Subject: Remote controlled water rescue buoy

Hello,

We equip harbour, beach and flood rescue crews, and we need a remote controlled water rescue buoy. One rescuer throws it in from a quay or boat up to 3 m above the water, drives it to a swimmer and brings the swimmer back. We expect to take 1,000 sets a year, each a buoy and its handset.

The buoy must carry 27 kg of a swimmer's weight in the water. Empty, it should reach someone 300 m away within 90 seconds; with one adult it should return at 1.2 m/s. It has to turn on the spot between piles and run for 15 minutes at full power. Radio range should be 600 m. If it lands upside down, it must still answer the handset.

Hand holds must take a pull of 600 N, and any cover or projecting end 300 N. Nothing 10 mm thick may be able to touch a turning part, and one push on the buoy must stop it even if the radio has failed. It works in salt water and sun, sealed to IP67.

Our lockers take 1,150 x 900 x 300 mm, and a set may weigh 18 kg at most. Crews have 25.2 V, 10 A chargers with two-pole SP13 plugs; a recharge may last four hours. The handset runs on AA cells, works with gloves, and is at most 110 mm wide and 280 mm long without its antenna.

We aim to pay about 2,400 euros a set. The maker is a small marine equipment workshop. Four people assemble by hand, and all tooling must pay for itself within two years of sales.

Regards,
Purchasing, rescue equipment

---

**What the rescue demands**

The swimmer's 27 kg is 265 N of buoyancy, on top of the buoy's own weight. The speeds are 3.3 m/s empty and 1.2 m/s towing. A fall of 3 m ends at 7.7 m/s; stopped over 0.3 m, that is 10 g on average, so inner parts should bear 20 g; for tray and pack that is still to be worked out.

**1. A horseshoe that the swimmer lies in**

A closed board of locker size gives ample buoyancy, but a tired swimmer must climb onto it, and the legs trail over a stern propeller. A horseshoe lets the chest enter at water level. Its opening is about 420 mm wide, and the legs trail between the thrusters. The hull and thrusters displace an estimated 50 litres: 490 N, less about 140 N of own weight, leaves 350 N.

Each side has a hand slot about 140 mm long. The grip outside it is a hollow bar of roughly 21 x 27 mm with 4 mm walls. A 600 N pull at the middle of its 136 mm span gives 600 x 136 / 8 = 10 N m, or about 7 MPa with rigid ends and up to 14 MPa with yielding ones. Polyethylene yields at about 20 MPa at 23 °C but sooner in hot sun, so the grip must be pulled warm.

**2. Two thrusters and no rudder**

One central thruster needs a propeller 1.4 times as wide for the same thrust at the same jet speed, plus a rudder, which cannot turn the buoy on the spot. Two thrusters 596 mm apart steer by unequal thrust. One alone, at an estimated 105 N, turns the buoy with 105 x 0.298 = 31 N m. The propellers are of opposite hand.

The shafts lie 60 mm under the rim, which makes the thrusters the lowest part and helps to keep the intakes wet. The legs' spare buoyancy is in their decks, where only a swimmer's weight calls on it.

**3. Rotomoulded hull**

Laying up glass fibre costs hand hours on every hull, and a blow mould of this size is hard to repay over 2,000 sets. Four hulls a working day suit rotational moulding: HDPE, 4 mm wall, parted at the rim. Stainless closed-end rivet nuts give threads without opening the hull.

**4. Direct drive, from torque to thrust**

- Need: about 1.65 N m at 4,500 rpm while towing, which is 1.65 x 471 = 780 W.
- Motor: 800 W, 1.7 N m rated and 2.4 N m peak. There is no reducer, so there is no gear oil, noise or extra assembly. The margin at rated torque is only 3% while towing, and nil with the buoy held fast. If the windings overheat in a held run, the motor needs a longer stator.
- Structure: at peak torque the 3 mm drive pin carries 2.4 / 0.008 = 300 N on each shear plane, or 42 MPa.
- Bearings: two stainless 608s. The rear one takes the thrust, an estimated 140 N held fast; the front one floats on a wave washer.

The 86 mm propeller runs with 3.5 mm of tip clearance in a nozzle that narrows from 93 mm to 76 mm, so the jet leaves faster than the buoy moves. The motor's aluminium case sits in the intake water, which cools it.

**5. Water in, fingers out**

Forty intake slots, 5.5 mm wide, open about 206 cm² against the propeller's 58 cm² disc. The outlet grille's widest passage narrows to 8 mm. Shroud and nozzle are glass-filled nylon. A 300 N push at the shroud's end, 225 mm behind the leg joint, is 67 N m, or about 400 N in the worst of six M5 screws on a 112 mm circle. The hull wall's hold on their rivet nuts isn't shown yet.

**6. Battery and motor as one module**

Packs in the bow would balance the buoy better. They would also need about 1 m of heavy cable each way to each motor (10 W lost at 42 A in 6 mm² copper), and they would lie far from wetted metal. I put one pack in each leg instead, on an aluminium tray screwed to the thruster's bulkhead. The module is tested on the bench and slides in through the leg's 96 mm opening. The tray's nose pushes into a socket in the foam. The price is a heavy stern.

The chargers fix the voltage: six lithium cells in series, 22.2 V. With 15 Ah a pack, 15 / 42 = 0.36 h, or 21 minutes at the current limit. Doubling the packs would add 2.9 kg and would not fit the legs.

Salt water that reached the packs unseen could start a fire, so a leak sensor sits on each tray's foot, 21 mm lower than the pack. The leg lead's six cores are all taken, so the sensor shares that of the pack's thermistor: when wet, it pulls the line lower than any heat of the pack would. The board then warns the handset and blocks charging, but leaves the drives their power to finish the rescue. Meanwhile it cannot read the heat of that pack, and eases the drives by the heat of the other.

**7. Stopping, and landing upside down**

The main switch in the hatch lies in the only supply of the enable line to both motor relays, so one push opens them whatever the radio does. Its plunger is sunk below the bezel against chance pushes. A second antenna hangs under the control box; it stands clear of the water when the buoy is inverted, and the board then swaps the steering. The hatch is ASA, so the satellite receiver and upper antenna work through it.

**8. Handset**

Two moulded ASA shells hold a silicone keypad and a display. The AA cells have their own sealed bay, so changing them never opens the electronics. A 433 MHz whip serves the range. A membrane over a 2 mm hole evens out the pressure, so that the outside air does not press the soft keys as the handset cools.

**Making**

- Hull: rotomoulded, openings cut in a jig; foam poured in each shoulder.
- Bulkheads, motor cases and caps: turned 6061, hard anodised against salt. Shafts: turned and ground 316.
- Propellers: investment cast A356, which forms the blades without milling; reamed and powder coated.
- Shrouds, outlet guards, control box and handset shells: injection moulded. Each has draft.
- Hatch, box lid, battery door and window: laser cut flat sheet, which saves four moulds.
- Trays: laser cut and bent 5052. Motor stays: laser cut 5052, anodised. Pack stops: sawn bar. Keypad: compression moulded. Circuit boards: etched and reflowed. Gaskets and pads: cut on steel-rule dies.
- Bought: motor kits, controllers, packs, relays, fuses, leak sensors, connectors, seals, antennas, display.

**Cables**

Heavy wires stay within each leg. One six-core lead runs from each leg along the arch to the bow, with a service loop so that it can be plugged in outside.

**Assembly and service**

1. Set the rivet nuts, pour the foam, draw in the leads.
2. Build shaft, cap, rotor and case into a motor; screw it to the bulkhead.
3. Add controller, tray, leak sensor, relay, fuse, stop and pack.
4. Slide the module in, plug in the lead 80 mm from home, tighten six screws.
5. Fit pin, propeller, washer, nut and anode, then the shroud with its nozzle.
6. Build the hatch with its box and screw it down. Leak test at a drain screw, with that leg's shroud off and the vent covered.
7. Assemble the handset and pair it.

For service, the shroud comes off with six screws and the module with six more. The shaft seals change from astern.

**Check against the brief**

- Size: met, 1,020 x 775 x 253 mm including the socket cap.
- Mass: met on the 14.4 kg estimate; to be weighed.
- 27 kg carried: met for buoyancy, 265 N of 350 N. Stability is missed. All on the arch, I expect the bow 19 degrees up, and little more would stand the buoy on its stern. All on the grips, the bow dips and the intakes draw air. Either could tip a swimmer off, so before release the hull needs more volume above the waterline, in the leg ends against the first and in the bow against the second. Fuller decks also lift the intakes of an inverted buoy, so the new hull must be floated under both loads and upside down.
- 300 m in 90 s, and 1.2 m/s towing: to be tested. Thrust and drag are estimates.
- Turning on the spot: to be tested.
- 15 minutes at full power: to be tested. Rated capacity gives 21 minutes, but the board eases the drives for a pack that is low or over 55 °C. A pack's heating at 42 A has to be calculated first.
- Recharge: to be tested. 2 x 15 Ah / 10 A = 3 hours at full current, and the current tapers at the end.
- Range of 600 m: to be tested.
- Upside down: to be tested. It should answer, but its intakes draw air under thrust, and it does not right itself without a burst astern.
- 600 N and 300 N loads, 3 m throw, IP67: to be tested.
- Salt water and sun: not shown. Hull and shrouds need UV-stabilised grades, not specified yet, and the coated aluminium a salt test.
- 10 mm probe: met, 8 mm at the grille.
- One-push stop: met by the circuit.
- Handset: met, 92 x 244 mm, six AA cells; glove use to be tested.
- Price and tooling: not costed. The rotomoulded hull, flat-sheet covers, direct drive and bench-built modules serve them. Parts, tools and hours must be priced before release; four sets a day leave one person-day for each.

Known weak spots: the empty buoy floats bow up, its top slots can draw air at full thrust, the leak sensors miss water while the buoy lies upside down, and a wet one hides its pack's heat from the board. All stay open: the new hull needs more volume under water aft to level the trim, and shafts low enough to keep the top slots wet; each leg needs a second sensor above the pack and a separate core for both. The model still shows the hull without the added volume.

design.py (build123d, millimetres) builds the pieces and their assembly, and ends with product, the parts list, where each made piece names the folder of its shop programs. Its other words: bodies: what moves as one, the first standing still; joins: how the copies of a body hold; joints: a tree, each at 0 in the pose drawn; cables: drawn only; order: each copy with the way it comes from, and how far; show: about six seconds of the product at work; beside: lies by the product; yearly: how many are made in a year; spec: the ratings, loads, sizes and flows of such a product; drives: what moves each axis; tools: tool points with their payload; balances: it walks, flies, swims or balances. Part 1 of 3:

FILE: design.py
import functools
import math

from build123d import *


def ring(diameter, count, start=0):
    """Points spaced evenly on a circle."""
    turns = [math.radians(start + 360 * k / count) for k in range(count)]
    return [(diameter / 2 * math.cos(a), diameter / 2 * math.sin(a)) for a in turns]


def oblong(width, length, radius, at=(0, 0)):
    """The corners of a rounded rectangle."""
    return [(at[0] + u * width / 2, at[1] + v * length / 2, radius) for u, v in ((-1, -1), (1, -1), (1, 1), (-1, 1))]


def axial(points, z, way, **hole):
    """Holes that enter a face at z; depth is that of the full diameter."""
    return [dict(at=(x, y, z), along=(0, 0, way), **hole) for x, y in points]


def radial(radius, z, angles, **hole):
    ways = [(math.cos(math.radians(a)), math.sin(math.radians(a))) for a in angles]
    return [dict(at=(radius * c, radius * s, z), along=(-c, -s, 0), **hole) for c, s in ways]


DRAFT, DRILL_POINT = 1, 0.6
UP, DOWN = (Align.CENTER, Align.CENTER, Align.MIN), (Align.CENTER, Align.CENTER, Align.MAX)

# ---------------------------------------------------------------- hull
# Its origin lies between the leg ends, on the plane of the rim; +y is forward.
AXIS_X = 298
DROP = 60  # the shafts lie so far under the rim
WALL = 4
LEG_R, SPIGOT_D, SPIGOT_L = 72, 135, 7  # spigot
SPANS = (0.1, 0.35, 0.65)


def round_frame(y, r):
    half = (*[2 * r * math.sqrt(u * (1 - u)) for u in SPANS], r)
    return (AXIS_X - r, y, -DROP), (AXIS_X + r, y, -DROP), half, half


# Starboard frames: point on the arch, point on the rim, then deck and keel, each as heights at SPANS and radius at the rim
# The thrusters are the lowest part of the buoy, and the keels rise from them, so that the intakes lie under water.
# The legs' spare buoyancy is in their decks, above the waterline, where only a swimmer's weight calls on it.
FRAMES = [
    round_frame(-75, 65),  # fairs the leg into the shroud, and is cut away
    round_frame(-5, LEG_R),
    ((219, 65, -39), (377, 65, -39), (50, 73, 70, 58), (45, 75, 76, 74)),
    ((214, 138, -14), (383, 142, -13), (64, 87, 81, 60), (52, 87, 88, 76)),
    ((211, 208, -4), (386, 222, -2), (75, 98, 88, 60), (59, 97, 100, 84)),
    ((210, 272, 0), (386, 303, 0), (80, 103, 88, 52), (66, 100, 103, 94)),
    ((206, 322, 0), (376, 386, 0), (81, 104, 82, 42), (72, 102, 107, 110)),
    ((188, 359, 0), (350, 470, 0), (82, 103, 76, 34), (77, 103, 106, 108)),
    ((163, 390, 0), (312, 552, 0), (84, 105, 76, 32), (80, 103, 103, 99)),
    ((131, 415, 0), (261, 631, 0), (87, 107, 84, 30), (81, 104, 102, 89)),
    ((92, 435, 0), (193, 706, 0), (90, 109, 95, 29), (82, 104, 102, 76)),
    ((47, 448, 0), (104, 765, 0), (92, 111, 105, 26), (82, 105, 102, 62)),
    ((0, 452, 0), (0, 785, 0), (94, 112, 108, 24), (82, 105, 102, 56)),
]
# Channel beside the hump: y, x of its floor, height of its floor, radius.
CHANNEL = [(280, 135, 42, 112), (360, 158, 51, 112), (440, 170, 59, 112), (520, 175, 63, 108),
           (600, 179, 57, 102), (670, 167, 40, 98), (735, 122, 22, 98), (800, 50, 18, 98)]
CHANNEL_ARC = math.radians(72)  # to each side of the floor
EYE_D, EYE_EDGE, LUG_T, SCALLOP_R, SCALLOP_DRAFTS = 19, 1.4, 16, 30, (9, 2)  # drafts over and under the lug; the lug is thick enough for the powder to fill it
EYES = [((0, 762), (0, 778)), ((217, 649), (229, 660)), ((349, 397), (365, 400)), ((360, 141, FRAMES[3][1][2]), (376, 140, FRAMES[3][1][2]))]
BOTH_EYES = EYES + [((-e[0], *e[1:]), (-m[0], *m[1:])) for e, m in EYES[1:]]
HAND_NOTCH = [(330, 610), (245, 588), (266, 522), (300, 458), (385, 505)]
HAND_CORNER, HAND_SWEEP = 12, 300
GRIP_CENTRE, GRIP_R, GRIP_T = (30, 410), 295, 27
DIMPLE_AT, DIMPLE_R = (260, 615, 46), 15  # the ball that dents the deck ahead of each hand slot
HATCH_Y, HATCH_D, HATCH_T = 590, 150, 4
HATCH_LAND, HATCH_OPENING, HATCH_PCD, HATCH_SCREWS = 99, 117.4, 136, 6  # land and opening
LEG_OPENING, LEG_PCD, LEG_SCREWS = 96, 112, 6
FRAME_STEPS, ROOT_R, THROUGH = 16, 2, 170
OUTSIDE_BLENDS = {"shoulder": 1.5, "channel": 10, "hand": 4, "scallop": 2.5, "hatch": 2}
INSIDE_BLENDS = {"shoulder": 3, "channel": 7, "hand": 2.5, "scallop": 2, "hatch": 2}
RIM_Z = LEG_R + DROP
GASKET_T, GASKET_GAP = 5, 3.4  # closed-cell EPDM sponge, free and squeezed
# Rivet nuts by thread: shank, head, bulb. Those of the legs stand past the gasket and are the bulkhead's dowels
INSERTS, INSERT_BULB, INSERT_THREAD, INSERT_PILOT = {4: (6, 9, 9), 5: (7, 11, 10.5)}, 1.5, 10, 2
INSERT_HEAD = {4: GASKET_GAP, 5: GASKET_GAP + INSERT_PILOT}
HATCH_BOLTS, LEG_BOLTS = ring(HATCH_PCD, HATCH_SCREWS, 30), ring(LEG_PCD, LEG_SCREWS, 30)
HATCH_CUTS = [((0, 0), HATCH_OPENING)] + [(p, INSERTS[4][0]) for p in HATCH_BOLTS]
LEG_CUTS = [((0, 0), LEG_OPENING)] + [(p, INSERTS[5][0]) for p in LEG_BOLTS]
LEG_GASKET_D, HATCH_GASKET_D, GASKET_GRIP = SPIGOT_D - 2 * ROOT_R, HATCH_D + ROOT_R, 0.5  # the gaskets also seal round the inserts
HATCH_GASKET_HOLES = [((0, 0), HATCH_OPENING - 1)] + [(p, INSERTS[4][1] - GASKET_GRIP) for p in HATCH_BOLTS]
LEG_GASKET_HOLES = [((0, 0), LEG_OPENING - 2)] + [(p, INSERTS[5][1] - GASKET_GRIP) for p in LEG_BOLTS]
HULL_HOLES = [dict(at=(x, HATCH_Y + y, HATCH_LAND), along=(0, 0, -1), d=d, depth=WALL + 2) for (x, y), d in HATCH_CUTS]
HULL_HOLES += [dict(at=(side * AXIS_X + x, -SPIGOT_L, z - DROP), along=(0, 1, 0), d=d, depth=WALL + 2) for side in (-1, 1) for (x, z), d in LEG_CUTS]
# Each filling is poured with the hull lying on that bilge: the way that then points down, in degrees forward of +x and under the rim, and how far that way its level lies
FOAM_TILT, FOAM_ROLL, FOAM_LEVEL = 25, 30, 345
FOAM_SURFACE = Plane((0, 0, 0), z_dir=Vector(1, 0, 0).rotate(Axis.Y, FOAM_ROLL).rotate(Axis.Z, FOAM_TILT)).offset(FOAM_LEVEL)
# The socket of the tray's nose, from its floor aft: distance, play a side (negative where it grips) and corner radius
FOAM_SOCKET = [(0, -0.5, 6), (30, 0, 6), (50, 2, 8), (380, 5, 13)]

# ---------------------------------------------------------------- thruster
# Its pieces share one origin: z runs aft along the shaft from the leg's shoulder, y is up.
SHROUD_L, SHROUD_FRONT_D, SHROUD_REAR_D = 235, 144, 131
SHROUD_WALL, SHROUD_PLAY, SHROUD_GAP = 3.5, 0.3, 1  # the bore may mould 0.5 small; the front edge stays clear of the hull
SLOTS, SLOT_W, SLOT_FROM, SLOT_TO = 40, 5.5, 50, 151
BAND_SINK = 1.2  # a sunken band over the stay parts the slots into two rows and ties the bars
SLIDES = 4  # the slots of each quarter lie parallel
SHROUD_CLOCK = 180 / SLOTS  # turns one slot to the top


def shroud_r(z, inside=0):
    return (SHROUD_FRONT_D + (SHROUD_REAR_D - SHROUD_FRONT_D) * z / SHROUD_L) / 2 - inside


def seat_r(z):
    """The radius of a piece that sits in the shroud's bore."""
    return shroud_r(z, SHROUD_WALL + SHROUD_PLAY)


BULKHEAD_Z, BULKHEAD_T, PILOT_DEPTH = SPIGOT_L + GASKET_GAP, 12, 2
WET_Z = BULKHEAD_Z + BULKHEAD_T
M5_SEAL, M4_SEAL, HANDSET_SEAL = (5, 9, 1), (4, 7, 1), (2.9, 6.4, 1.3)  # bonded seals, captive under each screw that passes a seal
COLLAR_Z, COLLAR_ANGLES = BULKHEAD_Z + BULKHEAD_T / 2, range(0, 360, 60)
MOTOR_D, CASE_END, STAY_T, CAP_END, NOSE_D, NOSE_END = 74, 89, 6, 112, 32, 150
CASE_Z, CAP_Z = WET_Z - PILOT_DEPTH, CASE_END + STAY_T
PILOT_PLAY, EDGE = 0.08, 0.5
LEAD_AT, LEAD_HOLE, DOWEL_AT = (0, 20), 9, (0, -21)
MOTOR_BOLTS, MOTOR_WELL, CAP_BOLTS = ring(42, 4, 45), (8, 5.5), ring(68, 6)
DRAIN_AT = (30, -31)  # empties a leg that stands on its stern, and takes the leak tester
ANODE_D, ANODE_H, ANODE_CUP, ANODE_FLOOR, ANODE_AT = 25, 10, 16, 2.5, (-18, 48)  # zinc, on each bulkhead
CORD, GROOVE_W, GROOVE_DEPTH, FACE_RING, CAP_RING = 2, 2.7, 1.5, 60, 58.5
STATOR_D, STATOR_BORE, STACK_Z, STACK_L, WINDING_D, WINDING_L, ROTOR_D = 62, 37, 40, 40, 52, 6, 36
CASE_FLOOR, CASE_ROOM, CAP_LIP, CAP_GROOVE, CAP_ROOM, CAP_FLOOR = 33, 56, 81, 83, 54, 104
BEARING_BORE, BEARING_D, BEARING_W, RACE_IN, RACE_OUT = 8, 22, 7, 12.5, 13.1  # 608 to ISO 15
FRONT_BEARING, REAR_BEARING, WAVE_GAP = 26, 124, 1.6
WAVE_RING, WAVE_T, WAVES, WAVE_BITE = (16.5, 21.3), 0.3, 3, 0.15  # 2.8 high when free
BORE_CLIP, SHAFT_CLIP, CLIP_PLAY = (23, 1), (7.6, 0.8), 0.1  # groove and thickness to DIN 472 and DIN 471
SEAL_D, SEAL_W, SEAL_Z, SHAFT_HOLE = 18, 5, (139, 144), 10  # lip seals to DIN 3760, changed from astern
ROTOR_SEAT, SHAFT_BODY, SHAFT_PLAY, SEAT_GRIP, SHAFT_END, THREAD_D = 10, 12, 0.04, 0.006, 199, 6  # bearing seats k5
HUB_D, HUB_Z, HUB_END, PIN_Z, PIN_D, PIN_L, PIN_SLOT = 32, 153, 183, 156, 3, 16, 3.3
HUB_WASHER, HUB_NUT = (6.4, 12, 1.6), (THREAD_D, 10, 5.2, 1.8)
THREAD_Z, RELIEF, SPOT_FACE = HUB_END - 2, (4.6, 2), (HUB_WASHER[1] + 2, 0.5)
WASHER_Z = HUB_END - SPOT_FACE[1]
NUT_Z = WASHER_Z + HUB_WASHER[2]
TAIL_Z, TAIL_ANODE, TAIL_CORE, TAIL_THREAD = NUT_Z + sum(HUB_NUT[2:]), (20, 16), (13, 4), 10  # the shaft's anode, the hexagon of its core and the depth of its thread
PROP_D, PROP_PITCH, BLADES, BLADE_Z, BLADE_EDGE = 86, 68, 3, 170, 1
BLADE_ROUND = 0.04  # the edges are rounded over this share of the half chord
# A blade's sections: distance from the shaft, half width, and thickness at mid chord
BLADE_ROWS = [(8, 9, 7), (14, 17.5, 6.7), (19, 21, 6.2), (24, 22.5, 5.5), (28.5, 22.5, 4.9), (33, 21, 4.2), (37, 18, 3.5), (40, 14, 2.6), (41.8, 9, 1.8), (42.8, 3.5, 1.2)]
STAY_SPOKE, STAY_RIM = 6, 3.5  # the rim clears the bulkhead's screws on their way in
# The outlet guard is a nozzle round the propeller, with a grille in its end
NOZZLE_Z, NOZZLE_BELL, NOZZLE_LIP, TIP_GAP = SLOT_TO + 1, 11, (1.5, 3), 3.5
GUARD_Z, GUARD_L, GUARD_WALL, GRILLE_L, GRILLE_T, GRILLE_R, GRILLE_PITCH, GRILLE_RINGS, VANES = 214, 18, 2.8, 12, 2, 9, 10, 3, 8
BELL_R, CONE_Z, JET_D, GRILLE_TAPER, GRILLE_BOSS = 12, 180, 76, 2.5, 5  # behind the blades the bore narrows, so that the jet is faster than the buoy
GUARD_PAD, GUARD_SCREW_Z, GUARD_ANGLES, RIB_PAIRS, RIB_PITCH, RIB_DRAFT = 4.4, 222, (0, 180, 270), 4, 15, 0.6
RIB_ROOT_R, PAD_CORNER_R = 0.7, 1


def throat_r(z, outside=0):
    return PROP_D / 2 + TIP_GAP + (BLADE_Z - z) * math.tan(math.radians(DRAFT)) + outside


GUARD_FLAT = seat_r(GUARD_SCREW_Z) - GUARD_WALL

# The dry side of the bulkhead
TRAY_T, TRAY_W, TRAY_FLOOR, TRAY_WALL, TRAY_NOSE, TRAY_HEEL, BEND_R = 2, 74, -24, 20, -371, 0, 3
FOOT_W, FOOT_R, FOOT_END, FOOT_BOLTS = 54, 14, -44, [(-12, -38.5), (12, -38.5)]
ESC, ESC_Y, ESC_SPAN, ESC_BASE = (62, 28, 22), -7, 80, 3
ESC_BOLTS = [(side * ESC_SPAN / 2, ESC_Y) for side in (-1, 1)]
ESC_PLAN = [(u * x, ESC_Y + v * y, 2) for u, v, order in ((1, -1, 1), (1, 1, -1), (-1, 1, 1), (-1, -1, -1))
            for x, y in ((ESC[0] / 2 + 1, ESC[1] / 2), (ESC_SPAN / 2 + 5, 4))[::order]]
THERMAL_T, THERMAL_GAP = 1, 0.8
ESC_Z = BULKHEAD_Z - THERMAL_GAP
ESC_TOP = ESC_Z - ESC[2]
POWER_PLUG, PHASE_PLUG, PLUG_L, PLUG_IN, PLUG_POLES, PLUG_GRIP = (21, 10.5), (31.5, 10.5), 20, 8, 10.5, 0.04
ESC_POWER, ESC_PHASES, ESC_SIGNAL = (17.5, -11), (-13, -5), (27, 1)
SWITCH, SWITCH_Z, UNIT_SPAN, UNIT_EAR, TERMINAL, SWITCH_OUT = (38, 16, 26), -60, 45, 3, (7, 2), -13
FUSE, FUSE_Z, FUSE_SPAN, STUD_SPAN = (56, 24, 26), -97, 36, 30  # for a MIDI link, ISO 8820-5 SF30: 41 long, on M5 studs
UNIT_BOLTS = [(side * UNIT_SPAN / 2, SWITCH_Z) for side in (-1, 1)] + [(0, FUSE_Z + side * FUSE_SPAN / 2) for side in (-1, 1)]
CLINCH_HOLE = 4.2
PACK, PACK_R, PAD_T, PACK_POWER, PACK_CHARGE = (68, 48, 240), 6, 1, (4, 16), (25, 14)  # its cells take 64 x 43 x 212, its board and socket the rest
PACK_Z = TRAY_NOSE + PACK[2]
STOP, STOP_Z = (60, 10, 10), PACK_Z + 5.5
STOP_BOLTS = [(side * UNIT_SPAN / 2, STOP_Z) for side in (-1, 1)]
STOP_HOLES = axial([(x, 0) for x, _ in STOP_BOLTS], STOP[2], -1, d=3.4, depth=STOP[2] + 1)
TRAY_NUTS = UNIT_BOLTS + STOP_BOLTS
PACK_Y = TRAY_FLOOR + PAD_T
PAD_PLAN = oblong(PACK[0] - 6, PACK[2], 3)
STRAP_Z, STRAP_W, STRAP_T = (-180, -270), 16, 1.2
LEG_PLUG, LEG_CLIP, LEG_PLUG_X, LEG_PLUG_Z = (14, 50), (22, 9, 16), 23, 5  # on the controller, so it is mated outside the hull
LEAK = (14, 14, 5)  # the leak sensor, between the screws of the tray's foot, where water reaches it before the pack
LEAK_Y, LEAK_Z = FOOT_END + LEAK[1] / 2, BULKHEAD_Z - TRAY_T - LEAK[2]

SHROUD_HOLES = radial(shroud_r(COLLAR_Z), COLLAR_Z, [a - SHROUD_CLOCK for a in COLLAR_ANGLES], d=4.5, depth=5, countersink=9.3)
SHROUD_HOLES += radial(shroud_r(GUARD_SCREW_Z), GUARD_SCREW_Z, [a - SHROUD_CLOCK for a in GUARD_ANGLES], d=3.4, depth=5, countersink=7)
GUARD_HOLES = radial(seat_r(GUARD_SCREW_Z), GUARD_SCREW_Z, GUARD_ANGLES, d=3.4, depth=5)
COLLAR_HOLES = radial(seat_r(COLLAR_Z), COLLAR_Z, COLLAR_ANGLES, d=3.3, depth=12.5, tap=4, tap_depth=10)
BULKHEAD_DRY = (axial(LEG_BOLTS, BULKHEAD_Z, 1, d=5.5, depth=13, counterbore=(INSERTS[5][1] + 0.5, INSERT_PILOT))
                + axial(MOTOR_BOLTS, BULKHEAD_Z, 1, d=4.5, depth=11, counterbore=MOTOR_WELL) + axial([DRAIN_AT], BULKHEAD_Z, 1, d=4.2, depth=15, tap=5, tap_depth=14)
                + axial([LEAD_AT], BULKHEAD_Z, 1, d=14.5, depth=16, tap=16, tap_depth=15.5, pitch=1.5)
                + axial(ESC_BOLTS, BULKHEAD_Z, 1, d=2.5, depth=8.8, tap=3, tap_depth=7.2) + axial(FOOT_BOLTS, BULKHEAD_Z, 1, d=3.3, depth=8.5, tap=4, tap_depth=7.2))
BULKHEAD_WET = axial([DOWEL_AT], CASE_Z, -1, d=3.1, depth=5) + axial([ANODE_AT], WET_Z, -1, d=4.2, depth=8.5, tap=5, tap_depth=7)
CASE_FRONT = (axial(MOTOR_BOLTS, CASE_Z, 1, d=3.3, depth=9.8, tap=4, tap_depth=7.7) + axial([LEAD_AT], CASE_Z, 1, d=LEAD_HOLE, depth=13.5)
              + axial([DOWEL_AT], CASE_Z, 1, d=2.8, depth=7, ream=PIN_D))
CASE_REAR = axial(CAP_BOLTS, CASE_END, -1, d=2.5, depth=9.5, tap=3, tap_depth=8)
CAP_HOLES = axial(CAP_BOLTS, CAP_END, -1, d=3.4, depth=18)
STAY_HOLES = axial(CAP_BOLTS, STAY_T, -1, d=3.4, depth=7)
SHAFT_HOLES = radial(BEARING_BORE / 2, PIN_Z, [90], d=2.8, depth=10, ream=PIN_D)
HUB_HOLES = axial([(0, 0)], HUB_END, -1, d=7.8, depth=32, ream=BEARING_BORE, counterbore=SPOT_FACE)

# ---------------------------------------------------------------- hatch and control box
# Their origin is the middle of the hatch's underside.
BUTTON_AT, BUTTON_D, BUTTON_HEAD, SOCKET_AT, SOCKET_D, SOCKET_HEAD = (0, 0), 19, 22, (-27, 0), 13, 19
BUTTON_L, SOCKET_L, SOCKET_THREAD, SOCKET_NECK, DUST_CAP = 28, 11, 8.5, (14, 7), (18, 13)  # lengths
SOCKET_FLAT, SOCKET_RELIEF = 5.5, 26  # SP13 cut-out; the socket's nut bears on the hatch alone, through a relief in the lid
# The vent sits in the hatch, the last place to go under, and opens into the hull through a notch in the lid, outside the box's gasket
VENT_AT, VENT_HEAD, VENT_THREAD, VENT_PITCH, VENT_NOTCH = (0, 53.5), (10, 4), (6, 7), 0.75, 8
VENT_HOLES = axial([VENT_AT], HATCH_T, -1, d=5.25, depth=HATCH_T + 4, tap=VENT_THREAD[0], tap_depth=HATCH_T + 2, pitch=VENT_PITCH)
BUTTON_CUT = (BUTTON_AT, BUTTON_D + 0.3)
HATCH_HOLES = [BUTTON_CUT] + [(p, 4.5) for p in HATCH_BOLTS]
# The box
BOX_D, BOX_DEPTH, BOX_WALL, BOX_FLANGE, BOX_BOLTS, LID_T = 94, 56, 2.5, 116, ring(105, 6), 5
SEAL_T, SEAL_GAP = 3, 2  # closed-cell EPDM sponge, free and squeezed
HEAT_INSERT = (3, 4, 4)  # thread, hole and length
BOX_Z = -LID_T - SEAL_GAP
LID_HOLES = [BUTTON_CUT, (SOCKET_AT, SOCKET_RELIEF)] + [(p, HEAT_INSERT[1]) for p in BOX_BOLTS]
BOX_GASKET_D, BOX_GASKET_HOLES = 98, [((0, 0), BOX_D - 2 * BOX_WALL)]
BOX_GLANDS, BOX_GLAND_HOLE, LEAD_D = [(-32, 0), (32, 0)], 12.3, 6.5
BOARD_T, BOARD_HOLE, BOSS_D, PILOT_D, BOX_BOSS = 1.6, 3.2, 6.4, 2.3, 7.5
CONTROL_PLAN, CONTROL_BOLTS = oblong(44, 72, 3), [p[:2] for p in oblong(36, 64, 0)]
CONTROL_Z = BOX_Z - BOX_DEPTH + BOX_WALL + BOX_BOSS
CONTROL_SOCKETS = {"port": (-16, 0), "starboard": (15, 0), "button": (7.5, -31), "charge": (-4, -30.5), "gnss": (17.5, 18.5), "aerial": (-10, 31), "keel": (-17.5, 22)}
LEG_PINS = (5.5, 4.2)  # rows and pitch of the Mini-Fit Jr sockets
CHARGE_PLUS = 2.5  # the plus pin of the XT30 plug lies so far to starboard of its middle, the minus pin as far to port
GNSS, GNSS_AT, AERIAL, AERIAL_AT = (22, 22, 8), (28, 0), (40, 10, 2), (0, 30)
KEEL_AERIAL, KEEL_STUD, KEEL_AT = (11, 80), (6, 7), (-29, 19)  # it stands clear of the water when the buoy lies upside down

# ---------------------------------------------------------------- handset
# Its origin is the middle of its back; the antenna points along +y.
HANDSET_AT, HANDSET_W, HANDSET_L, HANDSET_CORNER = (-11, -115), 92, 244, 10
HANDSET_HEEL, HANDSET_HIP = 70, 20  # radii of the lower end and of its corners
HANDSET_T, SHELL_WALL, BACK_H, SHELL_EDGE = 42, 3, 29, 5
FRONT_Z, CEILING = BACK_H + SEAL_GAP, HANDSET_T - SHELL_WALL
WINDOW_AT, WINDOW, WINDOW_T, WINDOW_LAP = (0, 78), (65, 41), 2, 5
WINDOW_PLAN = oblong(*WINDOW, 5)
PAD_AT, PAD_D, PAD_HUB, CENTRE_KEY, KEY_GAP, POWER_AT, POWER_KEY = (0, 10), 55, 25, 19, 4, (0, -44), 15
KEY_PLAY, KEY_PROUD, WEB_T, WEB_R, KEY_RISE, SKIRT_W = 0.4, 2, 1, (32.5, 15), 5.2, 3
PAD_DISH, POWER_DISH = (60, 58, 0.8), (22, 17, 1.2)  # the keys stand in shallow dishes: mouth, floor, depth
LIP, LIP_GROOVE, LIP_LAND = (2, 1.3), (1.6, 2), (4, 1.5)  # width and height of the keypad's sealing lip, its groove and the land
WEB_Z = CEILING - LIP_LAND[1] - WEB_T
KEYS = [PAD_AT, *[(PAD_AT[0] + x, PAD_AT[1] + y) for x, y in ring((PAD_D + PAD_HUB) / 2, 4)], POWER_AT]
# Inside the handset
SHELL_BOLTS, WELL_D, WELL_WALL = [(side * 35, y) for side in (-1, 1) for y in (-92, 26, 108)], 6.8, 1.8
SHELL_TABS, TAB = [(side, y) for side in (-1, 1) for y in (-70, -20, 45, 90)], (3, 2, 4)
HANDSET_PLAN, HANDSET_BOLTS = oblong(62, 176, 3, (0, 22)), [(side * 25, y) for side in (-1, 1) for y in (-61, -34, 39, 105)]
HANDSET_BOARD_Z = WEB_Z - KEY_RISE - BOARD_T
FRONT_BOSSES = [(p, BACK_H) for p in SHELL_BOLTS] + [(p, HANDSET_BOARD_Z + BOARD_T) for p in HANDSET_BOLTS]
HANDSET_SOCKETS = {"cells": (-12, 46), "aerial": (10, 92), "display": (0, 105)}
DISPLAY = (60, 38, 4.5)
BREATHER_AT, BREATHER_HOLE, BREATHER = (0, 100), 2, (10, 0.3)  # a membrane over a hole in the back, so that the outside air does not press the keys as the handset cools
CELL_D, CELL_L, CELL_PITCH, CELLS, HOLDER, CELL_Z = 14.3, 50.3, (15.6, 53.5), 6, (48, 110, 11.5), 8.5  # AA to IEC 60086
# The cells lie in a bay of their own in the back, under a flush door
BAY_Y, BAY, BAY_DEPTH, BAY_WALL, BAY_LAND, BAY_LEADS, BAY_HOLE = -33, (50, 112), 22.5, 2.5, 4, (-12, 14), 4
DOOR_T, DOOR_PLAY, DOOR_EAR, DOOR_BOSS, DOOR_SPANS = 4, 0.3, 11, 8, (67, 129)
DOOR_BOLTS = [(u * DOOR_SPANS[0] / 2, BAY_Y + v * DOOR_SPANS[1] / 2) for u, v in ((1, 0), (0, 1), (-1, 0), (0, -1))]
DOOR_HOLES = axial(DOOR_BOLTS, 0, 1, d=3.4, depth=DOOR_T + 1, countersink=7)
DOOR_GASKET = [oblong(BAY[0] + 2 * grow, BAY[1] + 2 * grow, 2 + grow) for grow in (BAY_LAND, 0)]
JACK_Z, JACK_D, JACK_FLANGE, JACK_THREAD = 17, 12.7, (18, 2), (11.1, 10)  # TNC bulkhead jack, 7/16-28 UNEF
JACK_WAY = (0, math.cos(math.radians(DRAFT)), -math.sin(math.radians(DRAFT)))
JACK_AT = (0, HANDSET_L / 2 - (BACK_H - JACK_Z) * math.tan(math.radians(DRAFT)), JACK_Z)
JACK_HOLES = [dict(at=JACK_AT, along=tuple(-v for v in JACK_WAY), d=13, depth=5)]
WHIP_L, WHIP_BASE, WHIP_ROOT, WHIP_TIP, WHIP_RINGS = 320, 21, 19, 11, (11, 38, 304)


# ---------------------------------------------------------------- common features
def outline(corners, plane=Plane.XY):
    """A face through corners (u, v) or (u, v, radius)."""
    with BuildSketch(mode=Mode.PRIVATE) as sketch:
        Polygon(*[c[:2] for c in corners], align=None)
        for c in corners:
            if len(c) > 2 and c[2] > 0:
                fillet(sketch.vertices().sort_by_distance((c[0], c[1], 0))[0], c[2])
    return plane * sketch.sketch.face()


def turned(corners):
    """A body of revolution about Z through corners (r, z) or (r, z, radius)."""
    with BuildPart(mode=Mode.PRIVATE) as body:
        revolve(outline(corners, Plane.XZ), Axis.Z)
    return body.part


def drilled(holes):
    """What drills, taps and countersinks take away."""
    cuts = []
    for h in holes:
        r, depth = h.get("ream", h["d"]) / 2, h["depth"]
        side = [(r, -1)]
        if "tap" in h:
            side = [(h["tap"] / 2, -1), (h["tap"] / 2, h["tap_depth"]), (r, h["tap_depth"])]
        elif "countersink" in h:
            side = [(h["countersink"] / 2 + 1, -1), (r, h["countersink"] / 2 - r)]
        elif "counterbore" in h:
            wide, deep = h["counterbore"]
            side = [(wide / 2, -1), (wide / 2, deep), (r, deep)]
        point = r * DRILL_POINT if r < 13 else 0
        cuts.append(Plane(h["at"], z_dir=h["along"]) * turned([(0, -1), *side, (r, depth), (0, depth + point)]))
    return cuts


def post(at, z0, z1, diameter, draft=DRAFT):
    """A moulded boss or core pin: this diameter at its free end z1, wider at its root z0."""
    return Pos(*at) * turned([(0, z0), (diameter / 2 + abs(z1 - z0) * math.tan(math.radians(draft)), z0), (diameter / 2, z1), (0, z1)])


def pierced_disc(diameter, holes, thickness):
    with BuildPart() as disc:
        with BuildSketch():
            Circle(diameter / 2)
            for at, d in holes:
                with Locations(at):
                    Circle(d / 2, mode=Mode.SUBTRACT)
        extrude(amount=thickness)
    return disc.part


def pierced_plate(corners, holes, thickness):
    with BuildPart() as plate:
        with BuildSketch():
            add(outline(corners))
            for at, d in holes:
                with Locations(at):
                    Circle(d / 2, mode=Mode.SUBTRACT)
        extrude(amount=thickness)
    return plate.part


# ---------------------------------------------------------------- hull
def frame_point(frame, turn):
    """A point of a frame: turn 0 on the arch, pi on the rim, negative along the keel."""
    arch, rim, deck, keel = frame
    *heights, nose = keel if turn < 0 else deck
    u = (1 - math.cos(turn)) / 2
    swells = {s: h / (2 * math.sqrt(s * (1 - s))) for s, h in zip(SPANS, heights)} | {1: math.sqrt(nose * math.dist(arch, rim) / 2)}
    swell = sum(h * math.prod((u - o) / (s - o) for o in swells if o != s) for s, h in swells.items())
    return Vector(*arch) * (1 - u) + Vector(*rim) * u + Vector(0, 0, swell * math.sin(turn))


def frame_faces(inset):
    """The frames from the starboard leg round to the port leg, so far inside the skin."""
    frames = FRAMES + [((-a[0], *a[1:]), (-r[0], *r[1:]), *rest) for a, r, *rest in FRAMES[-2::-1]]
    faces = []
    for k, frame in enumerate(frames):
        before, after = frames[max(k - 1, 0)], frames[min(k + 1, len(frames) - 1)]
        square = (Vector(*frame[1]) - Vector(*frame[0])).cross(Vector(0, 0, 1)).normalized()
        edges = []
        for side in (1, -1):
            points = []
            for step in range(FRAME_STEPS + 1):
                turn = side * math.pi * step / FRAME_STEPS
                tangent = (frame_point(frame, turn + 1e-4) - frame_point(frame, turn - 1e-4)).normalized()
                inward = tangent.cross(square)
                normal = tangent.cross(frame_point(after, turn) - frame_point(before, turn)).normalized()
                points.append(frame_point(frame, turn) + inward * (inset / abs(normal.dot(inward))))
            ends = [Vector(0, 0, (b - a).Z) for a, b in (points[:2], points[-2:])]
            edges.append(Edge.make_spline(points, ends, parameters=list(range(FRAME_STEPS + 1)), scale=False))
        faces.append(Face(Wire(edges)))
    return faces


def channel_tool(grow):
    """The scoop between the hump and the starboard shoulder."""
    def point(row, turn, more=0):
        y, x, floor, radius = row
        return Vector(x + (radius + more) * math.sin(turn), y, floor + radius - (radius + more) * math.cos(turn))

    sections = []
    for k, row in enumerate(CHANNEL):
        arc = []
        for turn in (-CHANNEL_ARC, 0, CHANNEL_ARC):
            run = point(CHANNEL[min(k + 1, len(CHANNEL) - 1)], turn) - point(CHANNEL[max(k - 1, 0)], turn)
            arc.append(point(row, turn, grow * math.hypot(1, (run.X * math.sin(turn) - run.Z * math.cos(turn)) / run.Y)))
        top = Wire.make_polygon([arc[2], arc[2] + (40, 0, 60), arc[0] + (-40, 0, 60), arc[0]], close=False)
        sections.append(Face(Wire([Edge.make_three_point_arc(*arc), *top.edges()])))
    with BuildPart(mode=Mode.PRIVATE) as tool:
        loft(sections)
    return tool.part


def creases(part):
    """The edges at which two faces meet at an angle."""
    sides = {}
    for face in part.faces():
        for edge in face.edges():
            sides.setdefault(edge, []).append(face.normal_at(edge @ 0.5))
    return ShapeList(edge for edge, normals in sides.items() if normals[0].get_angle(normals[-1]) > 4)


def dish(radius, floor, draft, grow):
    """Foot and top of the wall of a round recess."""
    foot = radius + grow * math.tan(math.radians(45 - draft / 2))
    return (foot, floor - grow), (foot + THROUGH * math.tan(math.radians(draft)), floor - grow + THROUGH)


def dish_tool(radius, floor, draft, grow):
    foot, top = dish(radius, floor, draft, grow)
    return turned([(0, foot[1]), (*foot, ROOT_R + grow), top, (0, top[1])])


def scallop_tools(grow):
    """The scallops over and under an eyelet."""
    upper, lower = (dish_tool(SCALLOP_R, LUG_T / 2, draft, grow) for draft in SCALLOP_DRAFTS)
    return [upper, Rot(180, 0, 0) * lower]


def eye_tool(grow):
    """The eyelet, drafted and chamfered to both sides."""
    waist, mouth = EYE_D / 2 + grow, LUG_T / 2 - grow - EYE_EDGE
    r, top = waist + mouth * math.tan(math.radians(2 * DRAFT)), LUG_T / 2 + EYE_EDGE - 0.7 * grow
    side = [(r, mouth), (r + 2 * EYE_EDGE, top), (0, top)]
    return turned([*[(x, -z) for x, z in side[::-1]], (waist, 0), *side])


def hand_tool(grow):
    """The hand slot, and the relief over and under its grip."""
    with BuildPart(mode=Mode.PRIVATE) as tool:
        a, b, c, d, e = HAND_NOTCH
        with BuildSketch():
            add(outline([a, (*b, HAND_CORNER), (*c, HAND_SWEEP), (*d, HAND_CORNER), e]))
            if grow:
                offset(amount=grow)
        extrude(amount=THROUGH, both=True)
        half, edge = GRIP_T / 2 - grow, GRIP_R + grow
        with Locations(Pos(*GRIP_CENTRE) * Rot(0, 0, 180)):
            add(turned([(edge, -half, 9 - grow), (edge + 150, -half), (edge + 150, half), (edge, half, 9 - grow)]), mode=Mode.SUBTRACT)
        back = tool.faces().sort_by(Axis((0, 0, 0), (2, 1, 0)))[-2:]
        fillet([k for k in creases(tool.part) if abs((k @ 0.5).Z) < GRIP_T and min(f.distance_to(k @ 0.5) for f in back) > 0.1], ROOT_R + grow)
    return tool.part


@functools.cache
def hull_body(inset):
    """The hull as a solid, or the room that lies so far inside its skin."""
    blend = INSIDE_BLENDS if inset else OUTSIDE_BLENDS
    with BuildPart(mode=Mode.PRIVATE) as body:
        loft(frame_faces(inset))
        neck, end = SPIGOT_D / 2 - inset, SPIGOT_L - inset
        with Locations([Pos(side * AXIS_X, 0, -DROP) * Rot(90, 0, 90) for side in (1, -1)]):
            add(turned([(0, end), (neck, end, ROOT_R), (neck, -inset, 1.1 * inset), (100, -inset), (100, 90), (0, 90)]), mode=Mode.SUBTRACT)
        fillet([k for k in creases(body.part) if math.hypot(abs((k @ 0.5).X) - AXIS_X, (k @ 0.5).Z + DROP) > neck + 1], blend["shoulder"])
        for name, tool in (("channel", channel_tool(inset)), ("hand", hand_tool(inset))):
            add([tool, tool.mirror(Plane.YZ)], mode=Mode.SUBTRACT)
            fillet([k for k in creases(body.part) if (k @ 0.5).Y > 20], blend[name])
        for eye, middle in BOTH_EYES:
            with Locations(Pos(*middle) * Rot(0, 0, math.degrees(math.atan2(middle[1] - eye[1], middle[0] - eye[0])))):
                add(scallop_tools(inset), mode=Mode.SUBTRACT)
        fillet([k for k in creases(body.part) if (k @ 0.5).Y > 20], blend["scallop"])
        with Locations((0, HATCH_Y)):
            add(dish_tool(HATCH_D / 2 + ROOT_R, HATCH_LAND, 5, inset), mode=Mode.SUBTRACT)
        fillet([k for k in creases(body.part) if (k @ 0.5).Y > 20], blend["hatch"])
        with Locations([eye for eye, _ in BOTH_EYES]):
            add(eye_tool(inset), mode=Mode.SUBTRACT)
        with Locations([(side * DIMPLE_AT[0], *DIMPLE_AT[1:]) for side in (1, -1)]):
            Sphere(DIMPLE_R + inset, rotation=(0, 0, 90), mode=Mode.SUBTRACT)
    return body.part


def make_hull():
    with BuildPart() as hull:
        add(hull_body(0))
        add(hull_body(WALL), mode=Mode.SUBTRACT)
        add(drilled(HULL_HOLES), mode=Mode.SUBTRACT)
    return hull.part


def foam_room():
    """The starboard shoulder, up to the level to which the poured polyurethane rises, over the tray's nose; the leg lead lies above it, along the arch."""
    with BuildPart(mode=Mode.PRIVATE) as room:
        add(hull_body(WALL))
        split(bisect_by=FOAM_SURFACE)
    return room.part


def foam_socket():
    """A trough and a funnel lead the tray's nose into a push fit, which holds it on all four sides. Its core passes the leg's opening."""
    height = TRAY_T + PAD_T + PACK[1]
    with BuildPart(mode=Mode.PRIVATE) as socket:
        for distance, play, corner in FOAM_SOCKET:
            with BuildSketch(Plane.XZ.offset(TRAY_NOSE - 1 + distance)):
                with Locations((AXIS_X, TRAY_FLOOR - TRAY_T + height / 2 - DROP)):
                    RectangleRounded(TRAY_W + 2 * play, height + 2 * play, corner)
        loft(ruled=True)
    return socket.part


@functools.cache
def make_starboard_foam():
    with BuildPart() as foam:
        add(foam_room())
        add(foam_socket(), mode=Mode.SUBTRACT)
    return foam.part


def make_port_foam():
    with BuildPart() as foam:
        add(make_starboard_foam())
        mirror(about=Plane.YZ, mode=Mode.REPLACE)
    return foam.part


def insert_thread(d):
    """Where a rivet nut's thread begins and ends, from the top of its head."""
    start = -INSERT_HEAD[d] - WALL - INSERT_BULB
    return start, start - INSERT_THREAD


def make_blind_insert(d):
    """A closed-end rivet nut, set from outside: head and bulb clamp the hull's wall, and the head limits the gasket's squeeze."""
    (r, head, bulb), high, (start, end) = (size / 2 for size in INSERTS[d]), INSERT_HEAD[d], insert_thread(d)
    with BuildPart() as insert:
        revolve(outline([(d / 2 + 0.3, 0), (head - 0.8, 0), (head, -0.8), (head, -high), (r, -high), (r, -high - WALL), (bulb, -high - WALL), (bulb, start), (r, start),
                         (r, end - 1.5), (0, end - 1.5), (0, end), (d / 2, end), (d / 2, start), (d / 2 + 0.3, start)], Plane.XZ), Axis.Z)
    return insert.part


def make_vent():
    """Its membrane passes air and gas, but no water."""
    with BuildPart() as vent:
        with BuildSketch():
            RegularPolygon(VENT_HEAD[0] / 2, 6, major_radius=False)
        extrude(amount=VENT_HEAD[1] / 2)
        Cylinder(VENT_HEAD[0] / 2 - EDGE, VENT_HEAD[1], align=UP)
        fillet(vent.edges().sort_by(Axis.Z)[-1], 1.5)
        Cylinder(VENT_THREAD[0] / 2, VENT_THREAD[1], align=DOWN)
        Cylinder(VENT_THREAD[0] / 4, VENT_THREAD[1], align=DOWN, mode=Mode.SUBTRACT)
    return vent.part


# ---------------------------------------------------------------- thruster
def shroud_cone(inside, start=SHROUD_GAP, end=SHROUD_L):
    return turned([(0, start), (shroud_r(start, inside), start), (shroud_r(end, inside), end), (0, end)])


def slot_blades(under=0):
    """The intake slots of the quarter that faces +x."""
    blades = []
    for k in range(SLOTS // SLIDES):
        turn = math.radians((k + 0.5) * 360 / SLOTS - 180 / SLIDES)
        front, rear = (Vector(shroud_r(z, SHROUD_WALL / 2) * math.sin(turn), z) for z in (SLOT_FROM + SLOT_W / 2, SLOT_TO - SLOT_W / 2))
        with BuildPart(mode=Mode.PRIVATE) as blade:
            with BuildSketch(Plane.YZ.offset(shroud_r(SLOT_FROM) * math.cos(turn) + 4)):
                with Locations((front + rear) / 2):
                    SlotCenterToCenter((rear - front).length, SLOT_W * math.cos(turn) + 0.2 - under, rotation=(rear - front).get_angle(Vector(1, 0)))
            extrude(amount=-14, taper=DRAFT)
            add(shroud_cone(BAND_SINK, CASE_END, CAP_Z), mode=Mode.SUBTRACT)
        blades.append(blade.part)
    return blades


def make_shroud():
    with BuildPart() as shroud:
        revolve(outline([(shroud_r(z, inside), z) for z, inside in ((SHROUD_GAP, SHROUD_WALL), (SHROUD_GAP, 0), (SHROUD_L, 0), (SHROUD_L, SHROUD_WALL))], Plane.XZ), Axis.Z)
        blades = slot_blades()
        with PolarLocations(0, SLIDES):
            add(blades, mode=Mode.SUBTRACT)
        add(drilled(SHROUD_HOLES), mode=Mode.SUBTRACT)
    return shroud.part


def nozzle_bore():
    """From the bell mouth to the grille."""
    throat = NOZZLE_Z + NOZZLE_BELL
    return [(seat_r(NOZZLE_Z) - NOZZLE_LIP[0], NOZZLE_Z), (throat_r(throat), throat, BELL_R), (throat_r(CONE_Z), CONE_Z), (JET_D / 2, GUARD_Z)]


def bar_section(thickness, length):
    """A bar of the grille: a round nose ahead of its thickest place, and a thin tail."""
    root, tip = thickness / 2, thickness / 2 - length * math.tan(math.radians(GRILLE_TAPER))
    with BuildSketch(mode=Mode.PRIVATE) as section:
        with BuildLine():
            Polyline((root, GUARD_Z), (tip, GUARD_Z + length), (-tip, GUARD_Z + length), (-root, GUARD_Z))
            ThreePointArc((-root, GUARD_Z), (0, GUARD_Z - root), (root, GUARD_Z))
        make_face()
    return Plane.XZ * section.sketch.face()


def guard_moulding():
    lean = math.tan(math.radians(DRAFT))
    lip, throat, end, bore = NOZZLE_Z + NOZZLE_LIP[1], NOZZLE_Z + NOZZLE_BELL + 1, GUARD_Z + GUARD_L, JET_D / 2
    rim = seat_r(lip) + (seat_r(lip) - throat_r(throat, GUARD_WALL)) * NOZZLE_LIP[1] / (throat - lip)
    # Pairs of ribs bear in the shroud's bore; each screw passes a pad that bridges a pair, and its nut lies outside the jet.
    with BuildPart(mode=Mode.PRIVATE) as ribs:
        with BuildSketch(Plane.XY.offset(NOZZLE_Z)):
            with PolarLocations(bore - GUARD_WALL, RIB_PAIRS):
                with GridLocations(0, RIB_PITCH, 1, 2):
                    Rectangle(seat_r(NOZZLE_Z) - bore + GUARD_WALL + 2, GUARD_WALL, align=(Align.MIN, Align.CENTER))
        extrude(amount=end - NOZZLE_Z - 3, taper=RIB_DRAFT)
        with BuildSketch(Plane.XY.offset(NOZZLE_Z)):
            with Locations([Rot(0, 0, a) * Pos(GUARD_FLAT - (GUARD_SCREW_Z - NOZZLE_Z) * math.tan(math.radians(RIB_DRAFT)), 0) for a in GUARD_ANGLES]):
                Rectangle(GUARD_PAD, RIB_PITCH + 1, align=(Align.MIN, Align.CENTER))
        extrude(amount=end - NOZZLE_Z - 3, taper=RIB_DRAFT)
        fillet(ribs.edges(Select.NEW), PAD_CORNER_R)
    with BuildPart(mode=Mode.PRIVATE) as guard:
        revolve(outline([(0, NOZZLE_Z), (rim, NOZZLE_Z), (throat_r(throat, GUARD_WALL), throat, BELL_R - GUARD_WALL), (throat_r(CONE_Z, GUARD_WALL), CONE_Z, BELL_R),
                         (bore + GUARD_WALL, GUARD_Z, BELL_R), (bore + GUARD_WALL - GUARD_L * lean, end, EDGE), (0, end)], Plane.YZ), Axis.Z)
        add(ribs.part)
        fillet(guard.edges(Select.NEW), RIB_ROOT_R)
        revolve(outline([*nozzle_bore()[::-1], (seat_r(NOZZLE_Z), NOZZLE_Z), (seat_r(end), end), (bore + GUARD_L * lean, end, EDGE)], Plane.YZ), Axis.Z, mode=Mode.INTERSECT)
        for k in range(GRILLE_RINGS):
            revolve(Pos(GRILLE_R + k * GRILLE_PITCH, 0) * bar_section(GRILLE_T, GRILLE_L), Axis.Z)
        # The vanes take the swirl out of the jet; the long ones meet in a boss, and the short ones begin at the second ring.
        revolve(split(bar_section(GRILLE_BOSS, GUARD_L), Plane.YZ, mode=Mode.PRIVATE).face(), Axis.Z)
        for start, angle, size in ((GUARD_WALL / 2, 180 / VANES, (GUARD_WALL - 0.2, GUARD_L - 1)), (GRILLE_R + GRILLE_PITCH, -180 / VANES, (GRILLE_T - 0.2, GRILLE_L - 2))):
            vane = extrude(Pos(0, start) * bar_section(*size), bore + 1.2 - start, dir=(0, 1, 0), mode=Mode.PRIVATE)
            with PolarLocations(0, VANES // 2, angle):
                add(vane)
    return guard.part


def make_outlet_guard():
    with BuildPart() as guard:
        add(guard_moulding())
        add(drilled(GUARD_HOLES), mode=Mode.SUBTRACT)
    return guard.part


def make_leg_gasket():
    return pierced_disc(LEG_GASKET_D, LEG_GASKET_HOLES, GASKET_T)


def make_bulkhead():
    front, rear, pilot = BULKHEAD_Z + EDGE, WET_Z - EDGE, MOTOR_D / 2
    with BuildPart() as bulkhead:
        revolve(outline([(0, BULKHEAD_Z), (seat_r(front) - EDGE, BULKHEAD_Z), (seat_r(front), front), (seat_r(rear), rear), (seat_r(rear) - EDGE, WET_Z),
                         (pilot + EDGE, WET_Z), (pilot, rear), (pilot, CASE_Z), (0, CASE_Z)], Plane.XZ), Axis.Z)
        with BuildSketch(Plane.XY.offset(CASE_Z)):
            Circle((FACE_RING + CORD + GROOVE_W) / 2)
            Circle((FACE_RING + CORD - GROOVE_W) / 2, mode=Mode.SUBTRACT)
        extrude(amount=-GROOVE_DEPTH, mode=Mode.SUBTRACT)
        add(drilled(BULKHEAD_DRY + BULKHEAD_WET + COLLAR_HOLES), mode=Mode.SUBTRACT)
    return bulkhead.part

def case_profiles():
    """Outside from front to rear, and inside from the mouth to the floor."""
    r, bore, seat, stop = (MOTOR_D - PILOT_PLAY) / 2, STATOR_D / 2, BEARING_D / 2, FRONT_BEARING - WAVE_GAP
    outside = [(r - EDGE, CASE_Z), (r, CASE_Z + EDGE), (r, CASE_END - 0.3), (r - 0.3, CASE_END)]
    inside = [(bore + EDGE, CASE_END), (bore, CASE_END - 1.5), (bore, STACK_Z), (CASE_ROOM / 2, STACK_Z), (CASE_ROOM / 2, CASE_FLOOR),
              (seat + EDGE, CASE_FLOOR), (seat, CASE_FLOOR - EDGE), (seat, stop), (8, stop), (8, stop - 1)]
    return outside, inside


def make_motor_case():
    outside, inside = case_profiles()
    with BuildPart() as case:
        revolve(outline([(0, CASE_Z), *outside, *inside, (0, inside[-1][1])], Plane.XZ), Axis.Z)
        add(drilled(CASE_FRONT + CASE_REAR), mode=Mode.SUBTRACT)
    return case.part


def cap_profiles():
    """Spigot and barrel from the front, nose from the rear, inside from the front, and the seals' seat from the rear."""
    r, spigot, nose, seat, stop = (MOTOR_D - PILOT_PLAY) / 2, (STATOR_D - PILOT_PLAY) / 2, NOSE_D / 2, BEARING_D / 2, REAR_BEARING + BEARING_W
    front = [(spigot - EDGE, CAP_LIP), (spigot, CAP_LIP + 1), (spigot, CAP_Z), (r - 0.3, CAP_Z), (r, CAP_Z + 0.3)]
    rear = [(nose - 1, NOSE_END), (nose, NOSE_END - 1), (nose, CAP_END + 4), (nose + 4, CAP_END), (r - 0.2, CAP_END), (r, CAP_END - 0.2)]
    inside = [(CAP_ROOM / 2 + EDGE, CAP_LIP), (CAP_ROOM / 2, CAP_LIP + EDGE), (CAP_ROOM / 2, CAP_FLOOR), (seat + 1, CAP_FLOOR), (seat + 1, REAR_BEARING - 6),
              (seat, REAR_BEARING - 4), (seat, stop), (SEAL_D / 2 + 0.4, stop), (SEAL_D / 2, stop + 1), (SEAL_D / 2, stop + 4), (SHAFT_HOLE / 2, stop + 4)]
    seals = [(SEAL_D / 2 + 0.4, NOSE_END), (SEAL_D / 2, NOSE_END - 1), (SEAL_D / 2, SEAL_Z[0]), (SHAFT_HOLE / 2, SEAL_Z[0])]
    return front, rear, inside, seals


def make_motor_cap():
    front, rear, inside, seals = cap_profiles()
    with BuildPart() as cap:
        revolve(outline([*front, *rear[::-1], *seals, *inside[::-1]], Plane.XZ), Axis.Z)
        with BuildSketch(Plane.XY.offset(CAP_GROOVE)):
            Circle(MOTOR_D / 2)
            Circle(STATOR_D / 2 - GROOVE_DEPTH, mode=Mode.SUBTRACT)
        extrude(amount=GROOVE_W, mode=Mode.SUBTRACT)
        with Locations((0, 0, REAR_BEARING)):
            Cylinder(BORE_CLIP[0] / 2, BORE_CLIP[1] + CLIP_PLAY, align=DOWN, mode=Mode.SUBTRACT)
        add(drilled(CAP_HOLES), mode=Mode.SUBTRACT)
    return cap.part


def make_motor_stay():
    """Clamped between case and cap; it centres the shroud on the propeller."""
    with BuildPart() as stay:
        with BuildSketch(mode=Mode.PRIVATE) as windows:
            Circle(seat_r(CAP_Z) - STAY_RIM)
            Circle(MOTOR_D / 2 + 0.5, mode=Mode.SUBTRACT)
            with PolarLocations(50, len(CAP_BOLTS)):
                Rectangle(60, STAY_SPOKE, mode=Mode.SUBTRACT)
            fillet(windows.vertices(), 3)
        with BuildSketch():
            Circle(seat_r(CAP_Z))
            Circle(STATOR_D / 2 + 0.15, mode=Mode.SUBTRACT)
            add(windows.sketch, mode=Mode.SUBTRACT)
        extrude(amount=STAY_T)
        add(drilled(STAY_HOLES), mode=Mode.SUBTRACT)
    return stay.part


def shaft_profiles(stock=0):
    """From the front end to the body, and from the rear end to the body; stock is left for grinding."""
    seat, rotor, track = (BEARING_BORE + SEAT_GRIP) / 2 + stock, (ROTOR_SEAT - SHAFT_PLAY) / 2 + stock, (BEARING_BORE - SHAFT_PLAY) / 2 + stock
    body, step, end, thread = SHAFT_BODY / 2, FRONT_BEARING + BEARING_W, REAR_BEARING + BEARING_W, THREAD_D / 2
    front = [(seat - EDGE - stock, FRONT_BEARING), (seat, FRONT_BEARING + EDGE + stock), (seat, step), (rotor - 0.3 - stock, step), (rotor, step + 0.3 + stock),
             (rotor, STACK_Z + STACK_L), (body, STACK_Z + STACK_L)]
    rear = [(thread - 0.7, SHAFT_END), (thread, SHAFT_END - 0.7), (thread, THREAD_Z), (track - EDGE - stock, THREAD_Z), (track, THREAD_Z - 3 * (EDGE + stock)),
            (track, end + 0.6), (seat, end + 0.3), (seat, REAR_BEARING), (body, REAR_BEARING)]
    return front, rear


def make_shaft():
    front, rear = shaft_profiles()
    with BuildPart() as shaft:
        revolve(outline([(0, FRONT_BEARING), *front, *rear[::-1], (0, SHAFT_END)], Plane.XZ), Axis.Z)
        for z, root, width in ((REAR_BEARING + BEARING_W, SHAFT_CLIP[0], SHAFT_CLIP[1] + CLIP_PLAY), (THREAD_Z, *RELIEF)):
            with BuildSketch(Plane.XY.offset(z)):
                Circle(SHAFT_BODY / 2)
                Circle(root / 2, mode=Mode.SUBTRACT)
            extrude(amount=width, mode=Mode.SUBTRACT)
        add(drilled(SHAFT_HOLES), mode=Mode.SUBTRACT)
    return shaft.part


def screw_z(hand, angle):
    """The station of the blade's pressure face, so many degrees from its middle."""
    return BLADE_Z + hand * PROP_PITCH * angle / 360


def blade_section(hand, x, half, thickness):
    """The pressure face is a true screw; the back is cambered, and runs out to a fine round edge on both sides."""
    spans = [k / 4 for k in range(-4, 5)]
    face = [Vector(x, y, screw_z(hand, math.degrees(math.atan2(y, x)))) for y in (s * (half - BLADE_EDGE) for s in spans)]
    back = [p - (0, 0, thickness - (thickness - BLADE_EDGE) * s * s) for p, s in zip(face, spans)]
    sides = [Edge.make_spline(points, parameters=spans) for points in (face, back[::-1])]
    edges = [Edge.make_bezier(a @ 1, a @ 1 + a.derivative_at(1, 1) * BLADE_ROUND, b @ 0 - b.derivative_at(0, 1) * BLADE_ROUND, b @ 0) for a, b in (sides, sides[::-1])]
    return Face(Wire([sides[0], edges[0], sides[1], edges[1]]))


def blade(hand):
    with BuildPart(mode=Mode.PRIVATE) as one:
        loft([blade_section(hand, *row) for row in BLADE_ROWS])
    return one.part


def propeller_casting(hand):
    r = HUB_D / 2
    with BuildPart(mode=Mode.PRIVATE) as casting:
        revolve(outline([(0, HUB_Z), (r, HUB_Z, EDGE), (r, HUB_END, 2), (0, HUB_END)], Plane.XZ.rotated((0, 0, 180 / BLADES))), Axis.Z)
        one = blade(hand)
        with PolarLocations(0, BLADES):
            add(one)
        fillet([k for k in creases(casting.part) if math.hypot((k @ 0.5).X, (k @ 0.5).Y) < r + 1], 1)
        with Locations((0, 0, PIN_Z + PIN_D / 2)):
            Box(PIN_SLOT, PIN_L + 2, 10, align=DOWN, mode=Mode.SUBTRACT)
        fillet(casting.edges(Select.LAST).filter_by_position(Axis.Z, HUB_Z + 1, PIN_Z + PIN_D), 0.8)
    return casting.part


def propeller(hand):
    with BuildPart() as screw:
        add(propeller_casting(hand))
        add(drilled(HUB_HOLES), mode=Mode.SUBTRACT)
    return screw.part


def make_right_propeller():
    return propeller(1)


def make_left_propeller():
    return propeller(-1)


def make_battery_tray():
    under, outer, top = TRAY_FLOOR - TRAY_T, BEND_R + TRAY_T, TRAY_FLOOR + TRAY_WALL
    half, inner, back = TRAY_W / 2, TRAY_W / 2 - TRAY_T, BULKHEAD_Z - TRAY_T
    with BuildPart() as tray:
        channel = [(-half, top), (-half, under, outer), (half, under, outer), (half, top), (inner, top), (inner, TRAY_FLOOR, BEND_R), (-inner, TRAY_FLOOR, BEND_R), (-inner, top)]
        extrude(outline(channel, Plane.XY.offset(TRAY_NOSE)), TRAY_HEEL - TRAY_NOSE, dir=(0, 0, 1))
        foot = [(under, TRAY_HEEL), (TRAY_FLOOR, TRAY_HEEL), (TRAY_FLOOR, BULKHEAD_Z, outer), (FOOT_END, BULKHEAD_Z), (FOOT_END, back), (under, back, BEND_R)]
        extrude(outline(foot, Plane.YZ), FOOT_W / 2, both=True)
        fillet(tray.edges().filter_by(Axis.Z).group_by(Axis.Y)[0], FOOT_R)
        fillet(tray.edges().filter_by(Axis.X).group_by(Axis.Y)[-1], outer)
        with BuildSketch(Plane.XY.offset(BULKHEAD_Z)):
            with Locations(FOOT_BOLTS):
                Circle(4.5 / 2)
        extrude(amount=-TRAY_T, mode=Mode.SUBTRACT)
        with BuildSketch(Plane.XZ.offset(-TRAY_FLOOR)):
            with Locations(TRAY_NUTS):
                Circle(CLINCH_HOLE / 2)
        extrude(amount=TRAY_T, mode=Mode.SUBTRACT)
    return tray.part


def make_pack_stop():
    """It keeps the pack off its plug when the buoy lands stern first."""
    with BuildPart() as stop:
        Box(*STOP, align=UP)
        add(drilled(STOP_HOLES), mode=Mode.SUBTRACT)
    return stop.part


def make_battery_pad():
    """It leads the pack's heat into the tray, and so to the wetted bulkhead."""
    return pierced_plate(PAD_PLAN, [], PAD_T)


def make_thermal_pad():
    return pierced_plate(ESC_PLAN, [(p, 3.4) for p in ESC_BOLTS], THERMAL_T)


# ---------------------------------------------------------------- hatch and control box
def socket_plan(grow):
    """The charging socket's thread, with the flat that keeps it from turning."""
    with BuildSketch(mode=Mode.PRIVATE) as plan:
        Circle(SOCKET_D / 2 + grow)
        with Locations((SOCKET_FLAT + grow, 0)):
            Rectangle(SOCKET_D, SOCKET_D, align=(Align.MIN, Align.CENTER), mode=Mode.SUBTRACT)
    return plan.sketch.face()


def hatch_blank():
    with BuildPart(mode=Mode.PRIVATE) as blank:
        add(pierced_disc(HATCH_D, HATCH_HOLES, HATCH_T))
        extrude(Pos(*SOCKET_AT) * socket_plan(0.15), HATCH_T, mode=Mode.SUBTRACT)
    return blank.part


def make_hatch():
    with BuildPart() as hatch:
        add(hatch_blank())
        add(drilled(VENT_HOLES), mode=Mode.SUBTRACT)
    return hatch.part


def make_hatch_gasket():
    return pierced_disc(HATCH_GASKET_D, HATCH_GASKET_HOLES, GASKET_T)


def make_box_lid():
    with BuildPart() as lid:
        add(pierced_disc(BOX_FLANGE, LID_HOLES, LID_T))
        with BuildSketch():
            SlotCenterPoint((VENT_AT[0], BOX_FLANGE / 2), VENT_AT, VENT_NOTCH)
        extrude(amount=LID_T, mode=Mode.SUBTRACT)
    return lid.part


def make_box_gasket():
    return pierced_disc(BOX_GASKET_D, BOX_GASKET_HOLES, SEAL_T)


def box_room():
    r, floor = BOX_D / 2 - BOX_WALL, BOX_WALL - BOX_DEPTH
    return turned([(0, floor), (r + floor * math.tan(math.radians(DRAFT)), floor, 1.5), (r, 0), (0, 0)])


def make_control_box():
    r, floor, lean = BOX_D / 2, BOX_WALL - BOX_DEPTH, math.tan(math.radians(DRAFT))
    with BuildPart() as box:
        revolve(outline([(0, -BOX_DEPTH), (r - BOX_DEPTH * lean, -BOX_DEPTH, 4), (r - BOX_WALL * lean, -BOX_WALL, 1), (BOX_FLANGE / 2 - BOX_WALL * lean, -BOX_WALL),
                         (BOX_FLANGE / 2, 0), (0, 0)], Plane.XZ), Axis.Z)
        add(box_room(), mode=Mode.SUBTRACT)
        add([post(p, floor, floor + BOX_BOSS, BOSS_D) for p in CONTROL_BOLTS])
        add([post(p, floor + BOX_BOSS, floor, PILOT_D - 0.1, 0.6) for p in CONTROL_BOLTS], mode=Mode.SUBTRACT)
        # Collars bear on the lid and locate the gasket.
        add([post(p, 0, SEAL_GAP, BOSS_D + 0.4) for p in BOX_BOLTS])
        add([post(p, -BOX_DEPTH, floor, BOX_GLAND_HOLE) for p in BOX_GLANDS] + [post(KEEL_AT, -BOX_DEPTH, floor, KEEL_STUD[0] + 0.3)], mode=Mode.SUBTRACT)
        add([post(p, z, 0, 3.4) for p in BOX_BOLTS for z in (-BOX_WALL, SEAL_GAP)], mode=Mode.SUBTRACT)
    return box.part


def make_control_board():
    return pierced_plate(CONTROL_PLAN, [(p, BOARD_HOLE) for p in CONTROL_BOLTS], BOARD_T)


# ---------------------------------------------------------------- handset
def handset_plan(inset, z=0):
    """The handset's outline at its seam, so far inside."""
    half, top, heel_y = HANDSET_W / 2 - inset, HANDSET_L / 2 - inset, HANDSET_HEEL - HANDSET_L / 2
    turn = math.asin((HANDSET_W / 2 - HANDSET_HIP) / (HANDSET_HEEL - HANDSET_HIP))
    hip_y = heel_y - (HANDSET_HEEL - HANDSET_HIP) * math.cos(turn)
    x, y = (HANDSET_HEEL - inset) * math.sin(turn), heel_y - (HANDSET_HEEL - inset) * math.cos(turn)
    with BuildSketch(mode=Mode.PRIVATE) as plan:
        with BuildLine():
            FilletPolyline((half, hip_y), (half, top), (-half, top), (-half, hip_y), radius=HANDSET_CORNER - inset)
            RadiusArc((-half, hip_y), (-x, y), inset - HANDSET_HIP)
            RadiusArc((-x, y), (x, y), inset - HANDSET_HEEL)
            RadiusArc((x, y), (half, hip_y), inset - HANDSET_HIP)
        make_face()
    return Pos(0, 0, z) * plan.sketch.face()
